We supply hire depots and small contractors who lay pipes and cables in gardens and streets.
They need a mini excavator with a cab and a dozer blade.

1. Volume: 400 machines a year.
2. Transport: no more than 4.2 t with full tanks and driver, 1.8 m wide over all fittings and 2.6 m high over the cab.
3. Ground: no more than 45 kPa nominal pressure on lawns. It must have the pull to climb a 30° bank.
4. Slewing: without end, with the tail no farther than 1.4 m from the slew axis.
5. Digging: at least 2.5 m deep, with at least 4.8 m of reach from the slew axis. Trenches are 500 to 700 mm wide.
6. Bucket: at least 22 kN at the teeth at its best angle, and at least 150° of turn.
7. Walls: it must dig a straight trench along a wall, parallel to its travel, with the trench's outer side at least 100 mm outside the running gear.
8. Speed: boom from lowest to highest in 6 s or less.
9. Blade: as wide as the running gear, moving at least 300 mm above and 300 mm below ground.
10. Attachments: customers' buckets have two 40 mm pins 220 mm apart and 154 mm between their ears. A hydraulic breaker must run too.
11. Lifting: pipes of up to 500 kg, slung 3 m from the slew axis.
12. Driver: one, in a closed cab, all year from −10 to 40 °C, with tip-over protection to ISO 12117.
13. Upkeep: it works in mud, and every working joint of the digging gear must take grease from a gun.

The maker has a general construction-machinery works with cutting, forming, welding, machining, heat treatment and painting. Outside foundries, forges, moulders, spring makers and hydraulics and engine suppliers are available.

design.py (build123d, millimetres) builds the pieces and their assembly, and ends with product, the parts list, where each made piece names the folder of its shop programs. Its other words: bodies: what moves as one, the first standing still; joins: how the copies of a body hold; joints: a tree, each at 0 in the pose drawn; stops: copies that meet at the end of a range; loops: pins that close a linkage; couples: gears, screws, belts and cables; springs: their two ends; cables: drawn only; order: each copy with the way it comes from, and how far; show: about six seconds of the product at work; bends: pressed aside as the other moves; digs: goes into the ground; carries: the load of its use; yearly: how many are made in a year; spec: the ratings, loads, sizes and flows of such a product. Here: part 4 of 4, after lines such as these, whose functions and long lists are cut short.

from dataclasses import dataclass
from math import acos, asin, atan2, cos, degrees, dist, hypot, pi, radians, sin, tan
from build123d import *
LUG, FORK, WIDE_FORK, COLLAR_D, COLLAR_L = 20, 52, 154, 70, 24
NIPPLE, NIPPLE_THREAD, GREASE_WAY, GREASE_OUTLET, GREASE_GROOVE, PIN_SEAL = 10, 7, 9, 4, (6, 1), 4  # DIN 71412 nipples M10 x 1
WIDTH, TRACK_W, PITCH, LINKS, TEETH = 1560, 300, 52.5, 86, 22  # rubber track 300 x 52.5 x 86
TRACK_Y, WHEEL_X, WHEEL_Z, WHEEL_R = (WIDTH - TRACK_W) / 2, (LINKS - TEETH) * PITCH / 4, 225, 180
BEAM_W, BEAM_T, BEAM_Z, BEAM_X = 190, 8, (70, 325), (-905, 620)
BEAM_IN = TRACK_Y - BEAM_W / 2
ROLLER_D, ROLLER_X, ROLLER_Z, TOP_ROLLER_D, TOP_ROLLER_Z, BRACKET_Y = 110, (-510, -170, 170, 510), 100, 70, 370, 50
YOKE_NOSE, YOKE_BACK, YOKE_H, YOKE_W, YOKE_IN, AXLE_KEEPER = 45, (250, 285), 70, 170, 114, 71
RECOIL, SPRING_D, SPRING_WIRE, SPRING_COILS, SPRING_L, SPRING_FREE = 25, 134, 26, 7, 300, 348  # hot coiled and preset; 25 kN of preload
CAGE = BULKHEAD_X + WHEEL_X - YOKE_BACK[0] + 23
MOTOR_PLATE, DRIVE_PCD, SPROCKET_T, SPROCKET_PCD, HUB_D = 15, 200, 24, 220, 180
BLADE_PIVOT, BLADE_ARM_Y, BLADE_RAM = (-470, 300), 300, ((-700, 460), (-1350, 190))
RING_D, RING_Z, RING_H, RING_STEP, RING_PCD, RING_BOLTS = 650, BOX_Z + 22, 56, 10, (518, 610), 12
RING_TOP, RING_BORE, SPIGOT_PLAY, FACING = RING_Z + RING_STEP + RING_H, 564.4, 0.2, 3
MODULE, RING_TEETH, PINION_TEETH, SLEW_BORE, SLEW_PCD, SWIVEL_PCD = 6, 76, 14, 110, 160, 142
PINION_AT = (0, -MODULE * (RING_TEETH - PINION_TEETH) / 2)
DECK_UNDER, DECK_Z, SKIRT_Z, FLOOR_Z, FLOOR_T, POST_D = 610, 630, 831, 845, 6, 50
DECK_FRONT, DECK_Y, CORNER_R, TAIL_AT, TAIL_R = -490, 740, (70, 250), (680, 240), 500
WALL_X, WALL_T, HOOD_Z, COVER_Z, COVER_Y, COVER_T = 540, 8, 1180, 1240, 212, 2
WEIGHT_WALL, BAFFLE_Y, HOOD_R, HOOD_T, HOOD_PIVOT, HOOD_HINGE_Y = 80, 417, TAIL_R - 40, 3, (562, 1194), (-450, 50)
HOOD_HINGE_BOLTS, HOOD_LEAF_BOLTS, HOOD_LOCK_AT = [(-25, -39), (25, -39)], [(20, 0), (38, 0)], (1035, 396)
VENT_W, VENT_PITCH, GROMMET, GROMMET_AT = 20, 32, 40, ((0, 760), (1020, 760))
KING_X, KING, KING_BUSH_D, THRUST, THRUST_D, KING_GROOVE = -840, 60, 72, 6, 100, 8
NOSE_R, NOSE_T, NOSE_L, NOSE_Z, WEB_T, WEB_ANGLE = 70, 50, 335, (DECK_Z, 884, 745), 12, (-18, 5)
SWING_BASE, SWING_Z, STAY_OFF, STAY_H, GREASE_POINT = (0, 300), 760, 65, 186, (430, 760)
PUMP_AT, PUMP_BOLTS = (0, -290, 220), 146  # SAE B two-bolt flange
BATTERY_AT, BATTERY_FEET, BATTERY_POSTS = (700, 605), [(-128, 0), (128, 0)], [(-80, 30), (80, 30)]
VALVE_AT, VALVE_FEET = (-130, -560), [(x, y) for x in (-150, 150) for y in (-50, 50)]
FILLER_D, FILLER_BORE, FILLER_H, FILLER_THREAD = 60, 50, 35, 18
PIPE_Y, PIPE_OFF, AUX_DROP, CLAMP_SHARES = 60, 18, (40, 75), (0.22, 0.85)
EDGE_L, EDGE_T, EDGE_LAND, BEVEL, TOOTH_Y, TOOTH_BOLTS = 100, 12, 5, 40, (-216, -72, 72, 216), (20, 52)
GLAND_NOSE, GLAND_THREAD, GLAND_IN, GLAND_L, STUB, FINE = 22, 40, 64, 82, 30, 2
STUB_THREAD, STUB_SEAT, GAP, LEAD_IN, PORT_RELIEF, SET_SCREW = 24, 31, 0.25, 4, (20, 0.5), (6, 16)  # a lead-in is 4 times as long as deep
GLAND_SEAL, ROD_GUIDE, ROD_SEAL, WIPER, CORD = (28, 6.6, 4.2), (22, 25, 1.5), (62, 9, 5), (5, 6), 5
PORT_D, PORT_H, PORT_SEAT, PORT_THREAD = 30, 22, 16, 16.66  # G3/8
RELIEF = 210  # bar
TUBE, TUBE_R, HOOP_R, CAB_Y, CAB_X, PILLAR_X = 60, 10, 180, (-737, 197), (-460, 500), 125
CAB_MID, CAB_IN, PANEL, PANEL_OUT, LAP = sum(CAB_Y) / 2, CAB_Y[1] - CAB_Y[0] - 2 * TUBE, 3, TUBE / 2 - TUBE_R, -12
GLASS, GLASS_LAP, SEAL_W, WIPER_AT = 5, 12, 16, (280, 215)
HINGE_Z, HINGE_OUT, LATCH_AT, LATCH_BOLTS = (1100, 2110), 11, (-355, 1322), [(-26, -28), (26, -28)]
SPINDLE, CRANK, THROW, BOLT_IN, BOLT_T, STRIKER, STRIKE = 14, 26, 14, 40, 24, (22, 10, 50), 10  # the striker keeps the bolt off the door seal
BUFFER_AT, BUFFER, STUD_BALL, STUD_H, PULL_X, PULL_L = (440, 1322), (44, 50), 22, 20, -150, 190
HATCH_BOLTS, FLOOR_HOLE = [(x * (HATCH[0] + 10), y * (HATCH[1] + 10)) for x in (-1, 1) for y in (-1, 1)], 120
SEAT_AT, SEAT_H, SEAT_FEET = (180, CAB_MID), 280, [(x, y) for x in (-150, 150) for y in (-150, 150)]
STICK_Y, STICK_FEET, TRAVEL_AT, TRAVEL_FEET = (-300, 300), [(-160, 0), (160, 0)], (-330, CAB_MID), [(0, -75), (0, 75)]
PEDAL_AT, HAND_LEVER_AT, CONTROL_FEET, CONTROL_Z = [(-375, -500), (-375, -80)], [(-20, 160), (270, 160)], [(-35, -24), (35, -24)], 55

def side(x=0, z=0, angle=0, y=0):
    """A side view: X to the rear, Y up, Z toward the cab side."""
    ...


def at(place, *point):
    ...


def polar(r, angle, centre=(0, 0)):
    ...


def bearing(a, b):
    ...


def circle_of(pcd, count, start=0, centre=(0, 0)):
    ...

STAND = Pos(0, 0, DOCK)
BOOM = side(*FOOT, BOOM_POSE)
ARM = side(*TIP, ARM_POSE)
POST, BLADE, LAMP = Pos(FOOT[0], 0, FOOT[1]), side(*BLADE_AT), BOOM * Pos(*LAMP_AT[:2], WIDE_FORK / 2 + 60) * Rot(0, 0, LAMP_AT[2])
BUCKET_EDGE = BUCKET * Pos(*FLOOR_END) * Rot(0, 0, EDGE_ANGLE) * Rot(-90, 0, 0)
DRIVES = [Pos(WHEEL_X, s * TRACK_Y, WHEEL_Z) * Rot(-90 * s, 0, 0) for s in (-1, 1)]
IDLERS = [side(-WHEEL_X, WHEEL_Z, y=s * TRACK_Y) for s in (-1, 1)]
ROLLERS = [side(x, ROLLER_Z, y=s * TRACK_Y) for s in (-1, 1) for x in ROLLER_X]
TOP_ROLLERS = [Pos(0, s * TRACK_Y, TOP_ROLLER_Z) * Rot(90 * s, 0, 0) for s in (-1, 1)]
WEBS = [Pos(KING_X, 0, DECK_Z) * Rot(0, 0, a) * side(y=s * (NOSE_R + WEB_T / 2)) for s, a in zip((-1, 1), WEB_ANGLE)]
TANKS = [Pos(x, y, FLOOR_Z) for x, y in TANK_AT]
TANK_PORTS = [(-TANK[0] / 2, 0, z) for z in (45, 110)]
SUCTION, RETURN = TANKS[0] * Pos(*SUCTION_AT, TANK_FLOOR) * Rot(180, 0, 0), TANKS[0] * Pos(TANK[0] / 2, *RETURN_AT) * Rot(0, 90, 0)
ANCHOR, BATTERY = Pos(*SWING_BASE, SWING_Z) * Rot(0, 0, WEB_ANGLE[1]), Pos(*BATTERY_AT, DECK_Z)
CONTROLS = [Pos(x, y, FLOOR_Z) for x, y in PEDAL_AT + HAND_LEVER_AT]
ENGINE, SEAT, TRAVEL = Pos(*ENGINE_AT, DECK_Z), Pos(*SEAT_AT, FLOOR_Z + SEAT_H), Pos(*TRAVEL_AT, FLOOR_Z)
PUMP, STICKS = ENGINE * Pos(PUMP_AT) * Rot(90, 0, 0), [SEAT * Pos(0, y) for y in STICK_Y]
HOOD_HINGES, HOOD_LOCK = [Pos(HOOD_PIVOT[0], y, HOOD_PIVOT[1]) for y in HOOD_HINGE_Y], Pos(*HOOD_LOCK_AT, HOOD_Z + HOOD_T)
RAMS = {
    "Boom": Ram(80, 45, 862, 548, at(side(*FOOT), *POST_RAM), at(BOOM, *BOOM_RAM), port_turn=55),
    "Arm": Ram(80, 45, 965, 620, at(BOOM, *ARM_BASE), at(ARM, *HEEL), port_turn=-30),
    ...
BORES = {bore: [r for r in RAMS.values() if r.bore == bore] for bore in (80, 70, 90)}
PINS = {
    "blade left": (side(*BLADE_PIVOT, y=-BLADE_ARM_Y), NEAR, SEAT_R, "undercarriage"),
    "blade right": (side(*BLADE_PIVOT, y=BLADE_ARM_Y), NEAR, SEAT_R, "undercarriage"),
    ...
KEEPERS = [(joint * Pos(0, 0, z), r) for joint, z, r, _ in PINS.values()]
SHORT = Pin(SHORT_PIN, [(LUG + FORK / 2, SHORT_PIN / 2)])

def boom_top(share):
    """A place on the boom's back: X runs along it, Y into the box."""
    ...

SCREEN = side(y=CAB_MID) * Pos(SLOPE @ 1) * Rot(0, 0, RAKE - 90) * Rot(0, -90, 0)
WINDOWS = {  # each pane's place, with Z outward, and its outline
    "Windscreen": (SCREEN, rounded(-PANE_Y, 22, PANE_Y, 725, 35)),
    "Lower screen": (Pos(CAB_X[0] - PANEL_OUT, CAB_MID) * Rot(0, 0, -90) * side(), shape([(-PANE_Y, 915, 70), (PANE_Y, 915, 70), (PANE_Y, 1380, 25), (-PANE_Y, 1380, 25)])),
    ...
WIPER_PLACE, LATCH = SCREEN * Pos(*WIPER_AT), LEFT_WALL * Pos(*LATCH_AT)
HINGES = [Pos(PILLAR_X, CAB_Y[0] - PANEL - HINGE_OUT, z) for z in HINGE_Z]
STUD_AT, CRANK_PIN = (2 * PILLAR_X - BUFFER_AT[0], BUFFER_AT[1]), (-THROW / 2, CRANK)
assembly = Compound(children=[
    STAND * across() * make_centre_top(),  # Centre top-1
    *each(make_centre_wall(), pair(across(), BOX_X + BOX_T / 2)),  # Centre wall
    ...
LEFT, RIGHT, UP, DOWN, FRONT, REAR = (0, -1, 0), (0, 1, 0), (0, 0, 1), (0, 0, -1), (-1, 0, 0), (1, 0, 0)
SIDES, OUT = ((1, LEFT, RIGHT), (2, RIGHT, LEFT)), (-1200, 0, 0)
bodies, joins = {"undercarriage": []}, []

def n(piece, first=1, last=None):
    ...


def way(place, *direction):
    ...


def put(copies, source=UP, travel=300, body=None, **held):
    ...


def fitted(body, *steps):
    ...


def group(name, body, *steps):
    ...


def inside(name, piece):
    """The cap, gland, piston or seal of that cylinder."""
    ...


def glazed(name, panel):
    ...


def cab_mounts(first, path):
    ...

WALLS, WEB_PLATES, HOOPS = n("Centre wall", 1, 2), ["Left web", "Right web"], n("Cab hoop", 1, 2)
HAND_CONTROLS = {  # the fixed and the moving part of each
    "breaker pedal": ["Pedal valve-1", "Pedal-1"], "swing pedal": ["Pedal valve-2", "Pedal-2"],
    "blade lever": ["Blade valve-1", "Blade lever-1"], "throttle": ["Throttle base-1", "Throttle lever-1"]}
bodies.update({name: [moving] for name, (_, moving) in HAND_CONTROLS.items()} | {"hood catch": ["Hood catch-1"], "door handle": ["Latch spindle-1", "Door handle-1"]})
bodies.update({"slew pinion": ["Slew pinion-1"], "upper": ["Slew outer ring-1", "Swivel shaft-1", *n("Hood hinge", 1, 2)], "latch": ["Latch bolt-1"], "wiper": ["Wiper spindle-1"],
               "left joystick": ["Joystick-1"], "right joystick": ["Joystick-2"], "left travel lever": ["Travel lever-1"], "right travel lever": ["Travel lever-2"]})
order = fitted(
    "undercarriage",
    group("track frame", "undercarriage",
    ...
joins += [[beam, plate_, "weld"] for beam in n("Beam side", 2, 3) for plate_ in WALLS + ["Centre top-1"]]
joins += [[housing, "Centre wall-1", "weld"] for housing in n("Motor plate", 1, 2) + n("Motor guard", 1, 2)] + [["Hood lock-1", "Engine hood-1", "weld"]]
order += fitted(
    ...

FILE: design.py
    group("cab", "upper",
          put("Cab floor"), put("Seat base", weld="Cab floor"), put(HOOPS, weld="Cab floor"), put("Door pillar", LEFT, weld=["Cab floor", "Cab hoop-1"]),
          put("Cab beam-1", FRONT, weld=[*HOOPS, "Cab floor"]), put("Cab beam-2", REAR, weld=[*HOOPS, "Cab floor"]), put(n("Cab beam", 3, 4), weld=HOOPS),
          put("Striker", [(50, 0, 0), (0, -100, 0)], weld="Cab hoop-1"),
          put("Front panel", FRONT, weld=HOOPS), put("Rear panel", REAR, weld=HOOPS), put("Roof", weld=HOOPS),
          put("Right panel", RIGHT, weld="Cab hoop-2"), put("Quarter panel", LEFT, weld=["Cab hoop-1", "Door pillar"]),
          put("Handrail", LEFT, weld="Cab hoop-1"), put(n("Hinge leaf", 1, 2), LEFT, weld="Quarter panel"),
          put("Hammer clip", LEFT, 200, weld="Cab hoop-2"), put("Glass hammer", [(0, 0, 150), (0, -300, 0), OUT], snap="Hammer clip"),
          put("Door seal", LEFT, 60, glue=["Cab hoop-1", "Door pillar", "Cab floor"]),
          put("Door buffer", LEFT, 40), put("Buffer bolt-1", [(0, 30, 0), (0, 0, 480), (0, 300, 0), OUT]), put("Floor grommet", DOWN, 30, snap="Cab floor"),
          put(n("Floor hatch", 1, 2), [(0, 0, 400), (0, -1100, 0)]), put(n("Hatch bolt", 1, 8), [(0, 0, 400), (0, -1100, 0)]),
          *(put(unit_, [(0, 0, 640), (0, -100, 0), OUT]) for unit_ in HAND_CONTROLS.values()), put(n("Control bolt", 1, 8), [(0, 0, 700), (0, -100, 0), OUT]),
          put("Seat", [(0, 0, 100), (-60, 0, 0), (0, 0, 235), OUT]), put(n("Cab bolt", 1, 4), [(0, 0, 20), OUT]),
          *(put(n("Console", k) + n("Joystick", k), [(0, 0, 400), OUT]) for k in (1, 2)), put(n("Cab bolt", 5, 8), [(0, 0, 500), OUT]),
          put(["Travel valve", *n("Travel lever", 1, 2)], [(0, 0, 640), OUT]), put(n("Cab bolt", 9, 10), [(0, 0, 300), OUT]),
          *glazed("Windscreen", "Front panel"), *glazed("Lower screen", "Front panel"), *glazed("Quarter pane", "Quarter panel"),
          *glazed("Side pane", "Right panel"), *glazed("Rear pane", "Rear panel"),
          put(["Wiper motor", "Wiper spindle"], [way(SCREEN, 0, 0, -200), (0, -500, 0)]), put("Wiper nut", way(SCREEN, 0, 0, 1), 50),
          put("Wiper arm", way(SCREEN, 0, 0, 1), 50, "wiper", press="Wiper spindle")),
    put("@cab", UP, 600), *cab_mounts(1, [(0, 0, 800), (100, 0, 0), (0, -1100, 0)]), *cab_mounts(3, [(0, 0, 1100), (-640, 0, 0), (0, -1100, 0)]),
    group("door", "door",
          put("Door"), put(["Door frame", "Door pull"], RIGHT, weld="Door"), put("Door rail", RIGHT, weld=["Door", "Door frame"]), put(n("Door leaf", 1, 2), LEFT, weld="Door"),
          put("Door stud", LEFT, 40), put("Buffer bolt-2", RIGHT, 25), *glazed("Kick pane", "Door")),
    {"put": ["@door"], "turn": {"at": at(STAND * HINGES[0], 0, 0), "axis": UP, "angle": 90}, "from": UP, "travel": 60})

order += fitted("door", put(["Latch case", "Latch bolt", "Latch spindle"], [(0, 35, 0), (140, 0, 0), (0, 0, 400), (0, -300, 0)]),
                put(n("Latch screw", 1, 2), LEFT, 30), put("Door handle", LEFT, 50, press="Latch spindle"), *glazed("Door pane", "Door"))


# Motion

def hinge(name, on, moves, point, axis, span=None, **more):
    return {"name": name, "type": "hinge", "on": on, "moves": moves, "at": at(STAND, *point), "axis": axis, **({"range": [round(a, 2) for a in span]} if span else {}), **more}


def slide(name, on, moves, point, axis, span, **more):
    return {**hinge(name, on, moves, point, axis, span, **more), "type": "slide"}


point = lambda name: PINS[name][0].position
BUFFER_REACH = (BUFFER_AT[0] - BUFFER[0] / 2 - PILLAR_X, BUFFER[1] - HINGE_OUT)
DOOR_OPEN = 180 - bearing((0, 0), BUFFER_REACH) + degrees(asin(HINGE_OUT / hypot(*BUFFER_REACH)))
MEMBERS = {  # each cylinder: the body of its base, the body that it works, the pivot and its axis
    "Blade": ("undercarriage", "blade", at(side(), *BLADE_PIVOT), LEFT),
    "Swing": ("upper", "post", Vector(KING_X, 0, SWING_Z), UP),
    "Boom": ("post", "boom", point("foot"), RIGHT),
    "Arm": ("boom", "arm", point("tip"), LEFT),
    "Bucket": ("arm", "bucket", point("nose"), LEFT),
}
joints = [hinge("slew", "undercarriage", "upper", (0, 0, RING_Z), UP),
          hinge("slew motor", "upper", "slew pinion", (*PINION_AT, DECK_Z), UP, holds_by=["Slew motor-1", "Slew pinion-1"])]
loops, stops, couples, springs = [], [], [{"follows": "slew motor", "drive": "slew", "ratio": -RING_TEETH / PINION_TEETH, "between": ["Slew pinion-1", "Slew inner ring-1"]}], []
for name, (parent, member, pivot, axis) in MEMBERS.items():
    ram, drive = RAMS[name], f"{name.lower()} cylinder"
    ends = [round(-ram.out, 2), round(ram.stroke - ram.out, 2)]
    seal = [inside(name, "Piston seal"), f"{name} barrel-1"]  # it traps the oil behind the shut valve
    joints += [hinge(name.lower(), parent, member, pivot, axis), hinge(f"{name.lower()} trunnion", parent, f"{name} barrel", ram.base, ram.axis),
               slide(drive, f"{name} barrel", f"{name} rod", ram.end, way(ram.frame, 0, 0, 1), ends, holds_by=seal, **({"after": {"boom cylinder": 220}} if name == "Arm" else {}))]
    loops.append({"between": [f"{name} rod", "side links" if name == "Bucket" else member], "at": at(STAND, *ram.end), "axis": ram.axis})
    stops += [{"joint": drive, "at": end, "between": [inside(name, "Piston"), inside(name, piece)]} for end, piece in zip(ends, ("Cap", "Gland"))]
joints += [hinge("side links", "arm", "side links", point("rocker"), LEFT), hinge("bucket link", "bucket", "bucket link", point("ear"), LEFT)]
loops.append({"between": ["bucket link", "side links"], "at": at(STAND, *point("Bucket rod")), "axis": LEFT})
for k, where in ((1, "left"), (2, "right")):
    idler = IDLERS[k - 1]
    joints += [hinge(f"{where} drive", "undercarriage", f"{where} drive", DRIVES[k - 1].position, LEFT, holds_by=n("Travel motor", k) + n("Drive hub", k)),
               slide(f"{where} recoil", "undercarriage", f"{where} yoke", idler.position, REAR, (0, RECOIL)),
               hinge(f"{where} idler", f"{where} yoke", f"{where} idler", idler.position, LEFT),
               hinge(f"{where} top roller", "undercarriage", f"{where} top roller", TOP_ROLLERS[k - 1].position, LEFT),
               {**hinge(f"{where} joystick", "upper", f"{where} joystick", at(STICKS[k - 1], -90, 0, 196), UP, holds_by=n("Console", k) + n("Joystick", k)),
                "type": "ball", "range": [-18, 18]},
               hinge(f"{where} travel lever", "upper", f"{where} travel lever", at(TRAVEL, 0, 0, CONTROL_Z), LEFT, (-12, 12), holds_by=["Travel valve-1", *n("Travel lever", k)])]
    couples.append({"follows": f"{where} idler", "drive": f"{where} drive", "between": n("Idler", k) + n("Sprocket", k), "belt": f"Track-{k}"})
    stops += [{"joint": f"{where} recoil", "at": 0, "between": n("Idler yoke", k) + n("Cage nut", k)}, {"joint": f"{where} recoil", "at": RECOIL, "between": n("Idler yoke", k) + n("Track adjuster", k)}]
    springs.append({"copy": f"Recoil spring-{k}", "from": [f"{where} yoke", at(STAND * idler, YOKE_BACK[1], 0)], "to": ["undercarriage", at(STAND * idler, YOKE_BACK[1] + SPRING_L, 0)]})
joints += [hinge(f"roller {k}", "undercarriage", f"roller {k}", roller.position, LEFT) for k, roller in enumerate(ROLLERS, 1)]
joints += [hinge(name, "upper", name, at(place, 0, 0, CONTROL_Z), LEFT, (-12, 12), holds_by=unit_) for (name, unit_), place in zip(HAND_CONTROLS.items(), CONTROLS)]
joints += [hinge("hood", "upper", "hood", HOOD_HINGES[0].position, LEFT, (0, 80), after={"hood catch": 90}, holds_by=["Hood hinge-1", "Hood leaf-1"]),
           hinge("hood catch", "hood", "hood catch", HOOD_LOCK.position, UP, (0, 90), holds_by=["Hood lock-1", "Hood catch-1"]),
           hinge("door", "upper", "door", HINGES[0].position, UP, (0, DOOR_OPEN), after={"latch": THROW}, holds_by="hand", lifts_off=True),
           hinge("door handle", "door", "door handle", LATCH.position, RIGHT),
           slide("latch", "door", "latch", LATCH.position, REAR, (0, THROW), holds_by=["Latch case-1", "Latch bolt-1"]),
           hinge("wiper", "upper", "wiper", WIPER_PLACE.position, way(SCREEN, 0, 0, 1), (0, 95), holds_by=["Wiper motor-1", "Wiper spindle-1"])]
loops.append({"type": "slot", "between": ["latch", "door handle"], "at": at(STAND * LATCH, *CRANK_PIN, -BOLT_IN - 5), "axis": RIGHT, "along": UP})
stops += [{"joint": "hood", "at": 0, "between": ["Engine hood-1", "Counterweight-1"]}]
stops += [{"joint": "door", "at": 0, "between": ["Door-1", "Cab hoop-1"]}, {"joint": "door", "at": round(DOOR_OPEN, 2), "between": ["Door-1", "Door buffer-1"]}]


# Pieces

TEAL, DARK, EARTH, BLACK = "#2f9c96 paint", "#2b2e33 paint", "#70584a paint", "black rubber"
S355, DC01, WEAR = "structural steel S355", "steel DC01", "wear steel 450 HB"
MADE = [
    (S355, DARK, "Centre top, Centre wall, Centre floor, Ring seat, Beam side, Beam top, Bulkhead, Motor plate, Roller bracket, Blade pivot lug, Frame lug, Idler yoke, "
                 "Blade arm, Blade lug, Deck, Left web, Right web, Nose plate, Swing lug, Firewall, Left skirt, Right skirt, Mount post, Tank tray, Filler neck, Blade barrel, Cap 90, "
                 "Centre drum, Guide rail, Motor guard, Deck seat, Web rib, Swing stay, Baffle, Tray post, "
                 "Cab floor, Floor hatch, Cab hoop, Cab beam, Door pillar, Door frame, Door rail, Door pull, Striker, Handrail, Seat base"),
    (DC01, DARK, "Engine hood, Inlet grille, Tank shell, Fuel shell, Tank side, Tank floor, Fuel floor, Side cover, Cover side, Front panel, Roof, Rear panel, Right panel, Quarter panel, Door"),
    (S355, TEAL, "Boom side, Boom top, Boom belly, Foot boss, Boom cheek, Boom top lug, Boom knee lug, Lamp guard, Arm side, Arm belly, Arm back, Arm lug, Boss, Side link, "
                 "Link plate, Link web, Link boss, Bucket ear, Cylinder eye, Port, Boom barrel, Arm barrel, Swing barrel, Bucket barrel, Cap 80, Cap 70, Rod guard, Guard block, Collar"),
    (S355, EARTH, "Mouldboard, Blade back, Blade end, Bucket shell, Bucket side, Side band, Wear strip, Lifting eye"),
    (WEAR, EARTH, "Blade edge, Bucket edge"),
    (S355, "chrome", "Boom rod, Arm rod, Swing rod, Bucket rod, Blade rod"),
    ("alloy steel 42CrMo4", "steel", "Short pin, Long pin, King pin, Idler axle"),
    ("alloy steel 42CrMo4", EARTH, "Tooth, Side cutter"), ("alloy steel 42CrMo4", DARK, "Sprocket"),
    ("cast steel", TEAL, "Swing post"), ("steel C45", DARK, "Idler"), ("cast iron", DARK, "Counterweight"),
    ("ductile iron", TEAL, "Gland 80, Gland 70"), ("ductile iron", DARK, "Gland 90"), ("ductile iron", "iron", "Piston 80, Piston 70, Piston 90"),
    ("phosphor bronze", "bronze", "Bush, King bush"), ("spring steel", DARK, "Recoil spring"),
]
BOLTS = {
    "M8x12": "Tank bolt, Cover bolt, Cab bolt, Leaf bolt, Control bolt, Hatch bolt", "M8x16": "Guard bolt, Buffer bolt", "M8x20": "Hood bolt, Lamp bolt, Latch screw", "M10x50": "Keeper bolt",
    "M12x25": "Swivel bolt, Cutter bolt", "M12x30": "Top roller bolt, Slew motor bolt, Deck bolt", "M12x35": "Drive bolt, Pump bolt, Tooth bolt", "M12x45": "Sprocket bolt",
    "M16x35": "Roller bolt, Tray bolt", "M16x45": "Adjuster bolt", "M16x60": "Outer ring bolt", "M16x70": "Mount bolt", "M20x55": "Counterweight bolt",
}
UNITS = [  # as sold, material, finish, and the kilograms of each of its pieces
    ("rubber track 300 x 52.5 x 86 with steel cord and cores", "rubber NR", "#4a483f rubber", {"Track": 135}),
    ("two-speed hydraulic travel drive 50:1 with brake, 4000 Nm", "steel", DARK, {"Travel motor": 22, "Drive hub": 24}),
    ("sealed track roller 110", "steel", DARK, {"Roller shaft": 1, "Roller": 6}),
    ("sealed carrier roller 70", "steel", DARK, {"Top roller shaft": 0.2, "Top roller": 0.8}),
    ("grease track adjuster", "steel", DARK, {"Track adjuster": 11}),
    ("ball slewing ring 650, 76 internal teeth module 6", "steel", DARK, {"Slew inner ring": 32, "Slew outer ring": 35}),
    ("hydraulic slew motor 20:1 with brake and pinion, 900 Nm", "steel", DARK, {"Slew motor": 24, "Slew pinion": 3}),
    ("hydraulic centre swivel, 8 ports", "steel", DARK, {"Swivel housing": 10, "Swivel shaft": 8}),
    ("diesel engine, 3 cylinders, 20 kW, with mounts, fan, air cleaner and muffler", "cast iron", "grey paint", {"Engine": 165}),
    ("piston and gear pump set 2 x 38 + 20 L/min, SAE B", "cast iron", "grey paint", {"Pump": 26}),
    ("radiator with oil cooler and fan shroud", "aluminium", DARK, {"Radiator": 20}),
    ("starter battery 12 V 70 Ah with hold-down", "PP", "black plastic", {"Battery": 18}),
    ("battery terminal clamp with 40 A main fuse", "brass C260", "red plastic", {"Main fuse": 0.15}),
    (f"rubber grommet {GROMMET} x {WALL_T}", "rubber NBR", BLACK, {"Grommet": 0.01}),
    (f"rubber grommet {FLOOR_HOLE} x {FLOOR_T}", "rubber NBR", BLACK, {"Floor grommet": 0.03}),
    ("spring-balanced lid hinge with friction hold, 20 Nm, stop at 80 degrees", "steel", DARK, {"Hood hinge": 0.4, "Hood leaf": 0.2}),
    ("weld-on quarter-turn T-handle latch with detent", "mild steel S235", DARK, {"Hood lock": 0.3, "Hood catch": 0.2}),
    ("tank-mounted suction strainer 100 L/min, union M60 x 2, bore 40", "steel", "zinc steel", {"Suction strainer": 1.6}),
    ("spin-on return filter 100 L/min with bypass, union M60 x 2, bore 25", "steel", "grey paint", {"Return filter": 2}),
    ("weld-on pipe clamp 16", "mild steel S235", TEAL, {"Pipe clamp": 0.08}),
    ("grease nipple DIN 71412 A M10 x 1", "steel", "zinc steel", {"Grease nipple": 0.006}),
    ("pivot dust seal 40 x 50 x 4", "TPU", BLACK, {"Pin seal": 0.004}),
    ("pilot-operated valve block, 9 spools, relief 21 MPa", "cast iron", "grey paint", {"Valve block": 30}),
    ("screw cap M60 x 2 with gasket and breather", "PA6", "black plastic", {"Filler cap": 0.2}),
    ("cab mount rubber 50 x 16 with pilot", "rubber NR", BLACK, {"Mount": 0.03}),
    ("cab mount rebound rubber 50 x 16", "rubber NR", BLACK, {"Mount pad": 0.03}),
    ("cab mount flanged spacer 24 x 36", "steel", "zinc steel", {"Mount sleeve": 0.12}),
    ("work lamp 12 V 55 W", "PA6", "black plastic", {"Work lamp": 0.5}),
    ("lamp glass", "glass", "white glass", {"Lamp lens": 0.1}),
    ("weld-on lift-off hinge 20 x 100", "mild steel S235", DARK, {"Hinge leaf": 0.2, "Door leaf": 0.2}),
    ("spring slam latch with inside lever and 9 mm square spindle", "steel", "zinc steel", {"Latch case": 0.8, "Latch bolt": 0.3, "Latch spindle": 0.3}),
    ("outside lever handle with lock, for a 9 mm square", "zinc", "chrome", {"Door handle": 0.2}),
    ("door holder socket 44 x 50 with M8 insert, lets go at 150 N", "rubber EPDM", BLACK, {"Door buffer": 0.07}),
    ("door holder ball stud 22, M8", "steel", "black paint", {"Door stud": 0.05}),
    ("moulded sponge-rubber door seal, 20 deep, self-adhesive", "rubber EPDM", BLACK, {"Door seal": 0.5}),
    ("weld-on clip for glass hammer", "mild steel S235", DARK, {"Hammer clip": 0.13}),
    ("glass hammer with steel points", "PA6", "red plastic", {"Glass hammer": 0.15}),
    ("wiper motor 12 V 20 W with worm gear", "steel", "black paint", {"Wiper motor": 0.9, "Wiper spindle": 0.03}),
    ("wiper arm and blade 380", "steel", "black paint", {"Wiper arm": 0.2}),
    ("suspension seat", "steel", "dark grey plastic", {"Seat": 20}),
    ("spring-centred pilot joystick in its console, with lock-out, key switch and fused 12 V switches", "PA6", "dark grey plastic", {"Console": 4, "Joystick": 0.3}),
    ("spring-centred pilot travel valve with two levers", "steel", "black paint", {"Travel valve": 3, "Travel lever": 0.6}),
    ("spring-centred pilot valve with rocker pedal", "steel", "black paint", {"Pedal valve": 0.7, "Pedal": 0.5}),
    ("spring-centred pilot valve with blade lever and two-speed button", "steel", "black paint", {"Blade valve": 0.7, "Blade lever": 0.6}),
    ("friction throttle lever for a push-pull cable", "steel", "black paint", {"Throttle base": 0.6, "Throttle lever": 0.6}),
    *((f"polyurethane piston seal {d} x 6.3 with energiser, 350 bar", "TPU", BLACK, {f"Piston seal {d}": 0.01}) for d in BORES),
    *((f"bronze-filled PTFE guide tape 9.7 x 1.5 for bore {d}", "PTFE", "brown plastic", {f"Wear ring {d}": 0.01}) for d in BORES),
    *((f"bronze-filled PTFE guide tape 24.7 x 1.5 for rod {d}", "PTFE", "brown plastic", {f"Rod guide {d}": 0.02}) for d in (45, 40)),
    *((f"polyurethane U-cup {d} x {d + 10} x 8, 350 bar", "TPU", BLACK, {f"Rod seal {d}": 0.007}) for d in (45, 40)),
    *((f"polyurethane rod wiper {d}", "TPU", BLACK, {f"Rod wiper {d}": 0.005}) for d in (45, 40)),
    *((f"toughened glass 5 mm, {name.lower()}", "glass", "clear", {name: outline.area * GLASS * 2.5e-6}) for name, (_, outline) in WINDOWS.items()),
    *((f"EPDM glazing strip 16 x 6, {name.lower()}", "rubber EPDM", BLACK, {f"{name} seal": 0.3}) for name in WINDOWS),
]
pieces = {name: {"folder": name.lower().replace(" ", "_"), "material": material, "finish": finish} for material, finish, names in MADE for name in names.split(", ")}
pieces |= {dark: {**pieces[name], "finish": DARK} for dark, name in (("Dark eye", "Cylinder eye"), ("Dark port", "Port"), ("Dark collar", "Collar"))}
pieces |= {name: {"bought": f"ISO4017 {size}"} for size, names in BOLTS.items() for name in names.split(", ")}
pieces |= {name: {"bought": sold, "material": material, "finish": finish, "grams": round(kg * 1000)} for sold, material, finish, parts in UNITS for name, kg in parts.items()}
pieces |= {name: {**piece, "flexible": True} for name, piece in pieces.items() if "guide tape" in piece.get("bought", "")}
pieces |= {"Inner ring screw": {"bought": "ISO4762 M16x60"}, "Cage nut": {"bought": "ISO4032 M20"}, "Wiper nut": {"bought": "ISO4035 M16"}}
pieces |= {f"Bore seal {d}": {"bought": f"ORING {d - 9}x{CORD}"} for d in BORES} | {"Stub seal": {"bought": f"ORING {STUB}x{CORD / 2}"}, "Piston screw": {"bought": "ISO4026 M6x16"}}


def thread(d, start, end, male=False, pitch=None):
    return {"male": male, "d": d, "pitch": pitch or {8: 1.25, 12: 1.75, 16: 2, 20: 2.5}[d], "from": start, "to": end}


for name, ram in RAMS.items():
    z, d = ram.tube - GLAND_IN, ram.bore + 2 * FINE
    pieces[f"{name} barrel"]["threads"] = [thread(d, (0, 0, z + GLAND_THREAD), (0, 0, ram.tube), pitch=FINE)]
    pieces[f"Gland {ram.bore}"]["threads"] = [thread(d, (0, 0, GLAND_THREAD), (0, 0, GLAND_IN - 4), True, FINE)]
    pieces[f"{name} rod"]["threads"] = [thread(STUB, (0, 0, 1), (0, 0, STUB_THREAD), True, FINE)]
    pieces[f"Piston {ram.bore}"]["threads"] = [thread(STUB, (0, 0, 0), (0, 0, STUB_THREAD + 1), pitch=FINE)]


def tapped(d, points, z0, z1):
    return [thread(d, (x, y, z0), (x, y, z1)) for x, y in points]


AXIS, HALF = [(0, 0)], BEAM_W / 2

for name, threads in {
    "Track adjuster": tapped(16, AXIS, 0, 30) + [thread(20, (0, 0, CAGE - 30), (0, 0, CAGE), True)],
    "Roller shaft": tapped(16, AXIS, BEAM_T - HALF, BEAM_T + 35 - HALF) + tapped(16, AXIS, HALF - BEAM_T, HALF - BEAM_T - 35),
    "Top roller shaft": tapped(12, AXIS, BRACKET_Y, BRACKET_Y - 25),
    "Travel motor": tapped(12, circle_of(DRIVE_PCD, 6), -HALF, 22 - HALF),
    "Drive hub": tapped(12, circle_of(SPROCKET_PCD, 6), -SPROCKET_T / 2, -SPROCKET_T / 2 - 22),
    "Slew outer ring": tapped(16, circle_of(RING_PCD[1], RING_BOLTS, 15), RING_TOP - RING_Z, RING_TOP - RING_Z - 35),
    "Engine": [thread(12, (x, PUMP_AT[1], PUMP_AT[2]), (x, PUMP_AT[1] + 25, PUMP_AT[2])) for x, _ in circle_of(PUMP_BOLTS, 2)],
    "Filler neck": [thread(FILLER_D, (0, 0, FILLER_H - FILLER_THREAD), (0, 0, FILLER_H), True, FINE)],
    **dict.fromkeys(("Filler cap", "Suction strainer", "Return filter"), [thread(FILLER_D, (0, 0, FILLER_H - FILLER_THREAD + 3), (0, 0, FILLER_H), pitch=FINE)]),
    "Grease nipple": [thread(NIPPLE, (0, 0, 0), (0, 0, -5.5), True, 1)],
    "Hood hinge": [thread(8, (WALL_X + WALL_T - HOOD_PIVOT[0], y, z), (WALL_X + WALL_T + 12 - HOOD_PIVOT[0], y, z)) for y, z in HOOD_HINGE_BOLTS],
    "Hood leaf": tapped(8, HOOD_LEAF_BOLTS, HOOD_Z + HOOD_T - HOOD_PIVOT[1], HOOD_Z + HOOD_T + 10 - HOOD_PIVOT[1]),
    "Work lamp": [thread(8, (76, 0, 0), (54, 0, 0))],
    "Latch case": tapped(8, LATCH_BOLTS, -PANEL, -25),
    "Door buffer": tapped(8, AXIS, 0, 16),
    "Door stud": tapped(8, AXIS, 0, 16),
    "Wiper motor": [thread(16, (0, 0, 0), (0, 0, GLASS + 12), True)],
}.items():
    pieces[name]["threads"] = threads


# Hoses, pipes and leads

def run(d, finish, *points):
    """A line through (body, place) points."""
    spots = [at(STAND, *p) for _, p in points]
    return {"d": d, "finish": finish,
            "through": [[body, spots[k], (spots[min(k + 1, len(spots) - 1)] - spots[max(k - 1, 0)]).normalized()] for k, (body, _) in enumerate(points)]}


def on(body, *points, frame=Location()):
    return [(body, at(frame, *p)) for p in points]


def port(name, k):
    return on(f"{name} barrel", (0, 0, PORT_H + 18), (0, 0, PORT_H - 8), frame=RAMS[name].ports[k])


def along(name, k, *heights):
    """Beside a barrel, toward its port."""
    return on(f"{name} barrel", *((RAMS[name].bore / 2 + 22, 26, z) for z in heights), frame=RAMS[name].barrel) + port(name, k)


def valve(spool, k):
    """From a work port of the valve block through the left web."""
    x, y, hole = VALVE_AT[0] - 112 + 28 * spool, VALVE_AT[1] + 30 - 60 * k, polar(26, 90 * spool + 45 * k, (620 if spool < 4 else 900, 100))
    return on("upper", (x, y, DECK_Z + 120), (x, y + 15, DECK_Z + 165)) + on("upper", (*hole, 50), (*hole, -40), frame=WEBS[0])


def to_nose(spool, k, s):
    """Over the middle nose plate and past the king pin."""
    z = NOSE_Z[2] + NOSE_T + 13 + 20 * spool
    return valve(spool, k) + on("upper", (-480, s * (20 + 20 * spool) - 30, 815), (-600, 30 * s, z), (-790, 55 * s, z))


def to_boom(spool, k, y):
    """On over the foot of the boom."""
    s = 1 if y > 0 else -1
    return to_nose(spool, k, s) + on("post", (-830, 140 * s, 880 + 20 * spool), (-850, 110 * s, 1060)) + on("boom", (45, 95, -y), (-120, 165, -y), frame=BOOM)


def boom_back(y, *shares):
    return on("boom", *(at(boom_top(share), 0, -PIPE_OFF, -y) for share in shares))

def boom_flank(k, *shares):
    """Along the right side of the boom."""
    return on("boom", *(at(boom_top(share), 0, AUX_DROP[k], -WIDE_FORK / 2 - PIPE_OFF) for share in shares))


def console(k, y):
    """From the back of a console, behind the seat base and down through the floor."""
    arm = STICK_Y[k] + y
    return on("upper", (140, arm, 100), (215, arm, 30), (205, 0.7 * arm, -130), (20, 0.12 * STICK_Y[k] + y, 50 - SEAT_H), (0, 0.1 * STICK_Y[k] + y, -40 - SEAT_H), frame=SEAT)


def from_lever(k, y):
    """Along the floor from a hand lever, and down under the seat."""
    return on("upper", (HAND_LEVER_AT[k][0] + 22, 136, 880), (370, 125, 860 + 14 * k), (405, 40, 860 + 14 * k), (340, -200, 885)) + console(1, y)[3:]


def from_battery(start, k):
    """Behind the radiator and through the baffle."""
    x, z = polar(8, 90 * k, GROMMET_AT[1])
    return on("upper", start, (start[0] + 60, 570, 885), (1005, 510, 800), (x, BAFFLE_Y, z), (1000, 335, 690 + 8 * k))


def to_bay(k):
    """From the hole in the cab floor through the firewall."""
    return on("upper", (330, -120, 770), (WALL_X, *polar(9, 90 * k, GROMMET_AT[0])), (575, 40, 850))


TANK_OUT = [on("upper", (x - PORT_H, y, z), (x - 70, y, z - 20), (x - 100, y, -40), frame=tank) for tank in TANKS for x, y, z in TANK_PORTS]
PLUS, MINUS, FUSED = (tuple(at(BATTERY, x, y, 226)) for x, y in (*BATTERY_POSTS, (BATTERY_POSTS[0][0] + 55, BATTERY_POSTS[0][1])))
cables = [
    run(18, BLACK, *to_nose(0, 0, -1), *on("post", (-900, -150, 860), (-1120, -135, 880)), *port("Boom", 0)),
    run(18, BLACK, *to_nose(0, 1, 1), *on("post", (-900, 150, 880), (-1165, 145, 900)),
        *on("Boom barrel", (10, 85, 90), frame=RAMS["Boom"].barrel), *along("Boom", 1, 220, 480)),
    run(18, BLACK, *to_boom(1, 0, -18), *boom_back(-18, 0.2, 0.33), *on("boom", (-1130, 750, 50), (-1420, 665, 95), frame=BOOM), *port("Arm", 0)),
    run(18, BLACK, *to_boom(1, 1, 18), *boom_back(18, 0.2, 0.33), *on("boom", (-1130, 735, -55), (-1480, 612, -62), frame=BOOM),
        *on("Arm barrel", (20, -62, 150), (62, -42, 400), frame=RAMS["Arm"].barrel), *port("Arm", 1)),
    *(run(18, BLACK, *to_boom(2, k, y), *boom_back(y, 0.1)) for k, y in enumerate((-PIPE_Y, PIPE_Y))),
    *(run(16, TEAL, *boom_back(y, 0.1, 0.22, 0.38, 0.44, 0.5, 0.56, 0.7, 0.85, 0.98)) for y in (-PIPE_Y, PIPE_Y)),
    run(18, BLACK, *boom_back(-PIPE_Y, 0.98), *on("arm", (-20, 95, 100), (-115, 0, 100), (-35, -265, 95), (-125, -405, 95), (-235, -345, 105), frame=ARM), *port("Bucket", 0)),
    run(18, BLACK, *boom_back(PIPE_Y, 0.98), *on("arm", (-20, 95, -100), (-115, 0, -100), (-35, -265, -95), (-125, -405, -100), (-205, -410, -85), (-215, -402, 15), frame=ARM), *along("Bucket", 1, 130)[:1]),
    run(16, TEAL, *along("Bucket", 1, 130, 300, 490)),
    *(run(18, BLACK, *to_boom(3, k, y), *on("boom", (-175, 225, -65 - 15 * k), (-255, 240, -112 - 10 * k), frame=BOOM), *boom_flank(k, 0.16)) for k, y in enumerate((-39, 39))),  # breaker feed and return
    *(run(16, TEAL, *boom_flank(k, 0.16, 0.22, 0.38, 0.44, 0.5, 0.56, 0.7, 0.85, 0.88)) for k in (0, 1)),
    run(26, "dark grey rubber", *boom_flank(0, 0.88), *on("boom", (-2400, 135, -125), (-2560, 110, -140), (-2560, 0, -165), (-2370, -37, -165), (-2220, -35, -165), frame=BOOM)),
    run(34, "steel", *boom_flank(1, 0.88, 0.92)),  # quick couplers
    run(34, "steel", *on("boom", (-2220, -35, -165), (-2070, -36, -165), frame=BOOM)),
    *(run(18, BLACK, *valve(4, k), *on("upper", (200, -150, 740)), *on("upper", (1150, 85 + 30 * k, 60), (1150, 85 + 30 * k, -60), frame=WEBS[1]),
          *on("upper", (150, 245 + 20 * k, 680), (-80, 300 + 20 * k, 675), *([(-470, 350, 685), (-550, 390, 725)] if k else [(-125, 420, 690)])), *port("Swing", k)) for k in (0, 1)),
    *(run(18, BLACK, *valve(5, k), *on("upper", (-90 + 180 * k, -270, 790), (-55 + 110 * k, -186, 790))) for k in (0, 1)),
    *(run(16, BLACK, *valve(spool, k), *on("upper", (s * 140, -170, 720 + 25 * k), (s * 70, 12 * (spool - 7), 700 + 25 * k), (s * 25, 18 * (spool - 7), 683)))
      for spool in (6, 7, 8) for k, s in enumerate((-1, 1))),
    *(run(d, BLACK, *on("undercarriage", (48, 26 * s, z), (300, 160 * s, z), (430, 160 * s, z), (760, 330 * s, z - 160), (WHEEL_X, s * (BEAM_IN - 130), z - 190)))
      for s in (-1, 1) for d, z in ((16, 398), (16, 415), (10, 429), (10, 440))),  # drive, return, case drain and speed change
    run(10, BLACK, *on("upper", (0, -490, 720)), *on("upper", (900, 65, 50), (900, 65, -40), frame=WEBS[0]), *on("upper", (70, -40, 760), (0, -20, 685))),
    *(run(16, BLACK, *on("undercarriage", (-48, -26, 405 + 25 * k), (-300, -160, 408 + 24 * k), (-460, -160, 408 + 24 * k), (-700, -190, 390 - 30 * k)), *port("Blade", k)) for k in (0, 1)),
    run(56, BLACK, *on("upper", (60, 0, 95), (110, 0, 97), frame=SUCTION), *on("upper", (WALL_X, 310, 725), (600, 220, 700), (600, -250, 695), (645, -350, 790), (735, -360, 830))),  # suction
    run(22, BLACK, *on("upper", (790, -400, 765), (680, -540, 730), (WALL_X, -570, 730), (100, -560, 730), (0, -560, 730))),  # pressure
    run(36, BLACK, *on("upper", (0, -530, 700), (WALL_X, -575, 695), (580, -400, 880), (580, 250, 900), (590, 365, 760), (615, 415, 705))),  # to the cooler
    run(36, BLACK, *on("upper", (630, 485, 1075), (610, 545, 1075), (WALL_X, 560, 1075)), *on("upper", (0, 115, 80), (0, 50, 85), frame=RETURN)),  # to the return filter
    run(36, BLACK, *on("upper", (860, 255, 1080), (935, 305, 1110), (960, 400, 1115))),  # coolant
    run(36, BLACK, *on("upper", (915, 250, 780), (965, 320, 740), (965, 415, 705))),
    *(run(12, BLACK, *TANK_OUT[k], *on("upper", (-40, 430, 770), (410, 440, 730 + 14 * k), (410, 380, 715 + 14 * k)), *on("upper", (1150, 125, -60), (1150, 125, 60), frame=WEBS[1]), *on("upper", *end))
      for k, end in enumerate(([(90, 40, 750), (15, 20, 685)], [(130, -120, 770), (55, -160, 770)]))),  # case drains of swivel and slew motor
    *(run(10, BLACK, *TANK_OUT[k], *on("upper", (300, 560, 720), (420, 440, 675 + 12 * k), (450, 375, 675 + 12 * k), (WALL_X, 365, 675 + 15 * k), (620, 310, 790), (660, 220, 800 + 30 * k))) for k in (2, 3)),  # fuel
    run(6, BLACK, *on("upper", (0, 0, -5), (0, 0, 18), frame=KEEPERS[4][0] * SHORT.nipples[0]), *on("upper", (-90, 360, 700), (-300, 420, 715), (DECK_FRONT + 6, *GREASE_POINT))),  # grease to the swing cylinder's base pin
    run(12, "red rubber", *from_battery(PLUS, 0), *on("upper", (690, 305, 735), (625, 150, 785), (630, 50, 790))),  # starter
    run(12, BLACK, *from_battery(MINUS, 2), *on("upper", (980, 275, 645))),
    *(run(20, BLACK, *console(k, 15), *on("upper", (900, 75 + 45 * k, -60), (900, 75 + 45 * k, 50), frame=WEBS[0]), *on("upper", (-46 - 56 * k, -450, 690))) for k in (0, 1)),  # pilot hoses
    run(20, BLACK, *on("upper", (*TRAVEL_AT, FLOOR_Z), (*TRAVEL_AT, 780), (-280, -380, 700), (-214, -450, 690))),
    *(run(14, BLACK, *on("upper", (x, y - 20, FLOOR_Z), (x, y - 20, 785)), *more, *on("upper", (-242 + 140 * k, -450 - 30 * (1 - k), 690)))  # from the pedals
      for k, ((x, y), more) in enumerate(zip(PEDAL_AT, ([], on("upper", (620, 130, -60), (620, 130, 50), frame=WEBS[0]))))),
    run(14, BLACK, *from_lever(0, -35), *on("upper", (920, 135, -60), (920, 135, 50), frame=WEBS[0]), *on("upper", (-18, -450, 690))),  # from the blade lever
    run(8, BLACK, *from_lever(1, -48), *to_bay(3), *on("upper", (660, 120, 960))),  # throttle cable
    run(10, BLACK, *console(1, -22), *to_bay(1), *on("upper", (630, 0, 835))),  # from the key switch: start, glow and stop
    *(run(6, colour, *from_battery(start, k), *on("upper", (690, 305, 745 + 4 * k), (600, 180, 850)), *to_bay(k - 1)[::-1], *console(1, y)[::-1])  # to the switches in the right console
      for colour, start, k, y in (("red rubber", FUSED, 1, -8), (BLACK, MINUS, 3, -16))),
    run(8, BLACK, *console(1, -30)[:3], *on("upper", (0, -430, 885), (-370, -635, 890), (-425, -660, 1100), (-425, -655, 1450)), *on("upper", (45, 0, -35), frame=WIPER_PLACE)),  # two-core wiper lead
    run(8, BLACK, *console(1, 0), *on("upper", (60, -80, 800), (-480, -40, 815), (-790, -70, 840)), *on("post", (-840, -150, 950), (-860, -120, 1100)), *on("boom", (-40, 125, 80), (-600, 455, 85), frame=BOOM),
        *on("boom", (135, 5, 20), (100, 20, 78), (63, 28, 62), (50, 30, 15), frame=LAMP)),  # two-core lamp lead
]

product = {
    "name": "Tracked mini excavator, 3.5 t",
    "yearly": 400,
    "pieces": pieces, "bodies": bodies, "joins": joins, "joints": joints, "loops": loops, "stops": stops, "couples": couples, "springs": springs, "order": order,
    "cables": cables, "bends": [["Door buffer-1", "Door stud-1"]],
    "digs": [c for body in ("bucket", "bucket link", "side links", "arm", "blade") for c in bodies[body]],
    "carries": [{"on": ["Seat-1"], "newtons": 1000}],
    "spec": {
        "size": [None, WIDTH, None], "grams": 3500000, "volts": 12,
        "loads": [{"in": f"{name} barrel-1", "bar": RELIEF} for name in RAMS] + [{"on": "Bucket edge-1", "newtons": 25000, "way": way(BUCKET_EDGE, -1, 0, 0), "at": at(STAND * BUCKET_EDGE, EDGE_L, 0, 2)}],
        "work": [{"drive": "bucket cylinder", "by": "fluid", "out": "bucket", "travel": 170, "rated": round(RELIEF / 10 * pi / 4 * RAMS["Bucket"].bore ** 2)}],
    },
    "show": [
        {"move": {"boom cylinder": 150, "arm cylinder": -190}, "seconds": 1},
        {"move": {"boom cylinder": 10, "arm cylinder": 60, "bucket cylinder": 330}, "seconds": 1.5},
        {"light": True, "seconds": 0.2},
        {"move": {"boom cylinder": 240, "bucket cylinder": 420, "slew": 60}, "seconds": 1.4},
        {"move": {"arm cylinder": -140, "bucket cylinder": 0, "swing cylinder": 100, "blade cylinder": -45}, "seconds": 1.1},
        {"move": {"slew": 0, "swing cylinder": 0, "boom cylinder": 120, "arm cylinder": 0}, "seconds": 1.2},
    ],
}
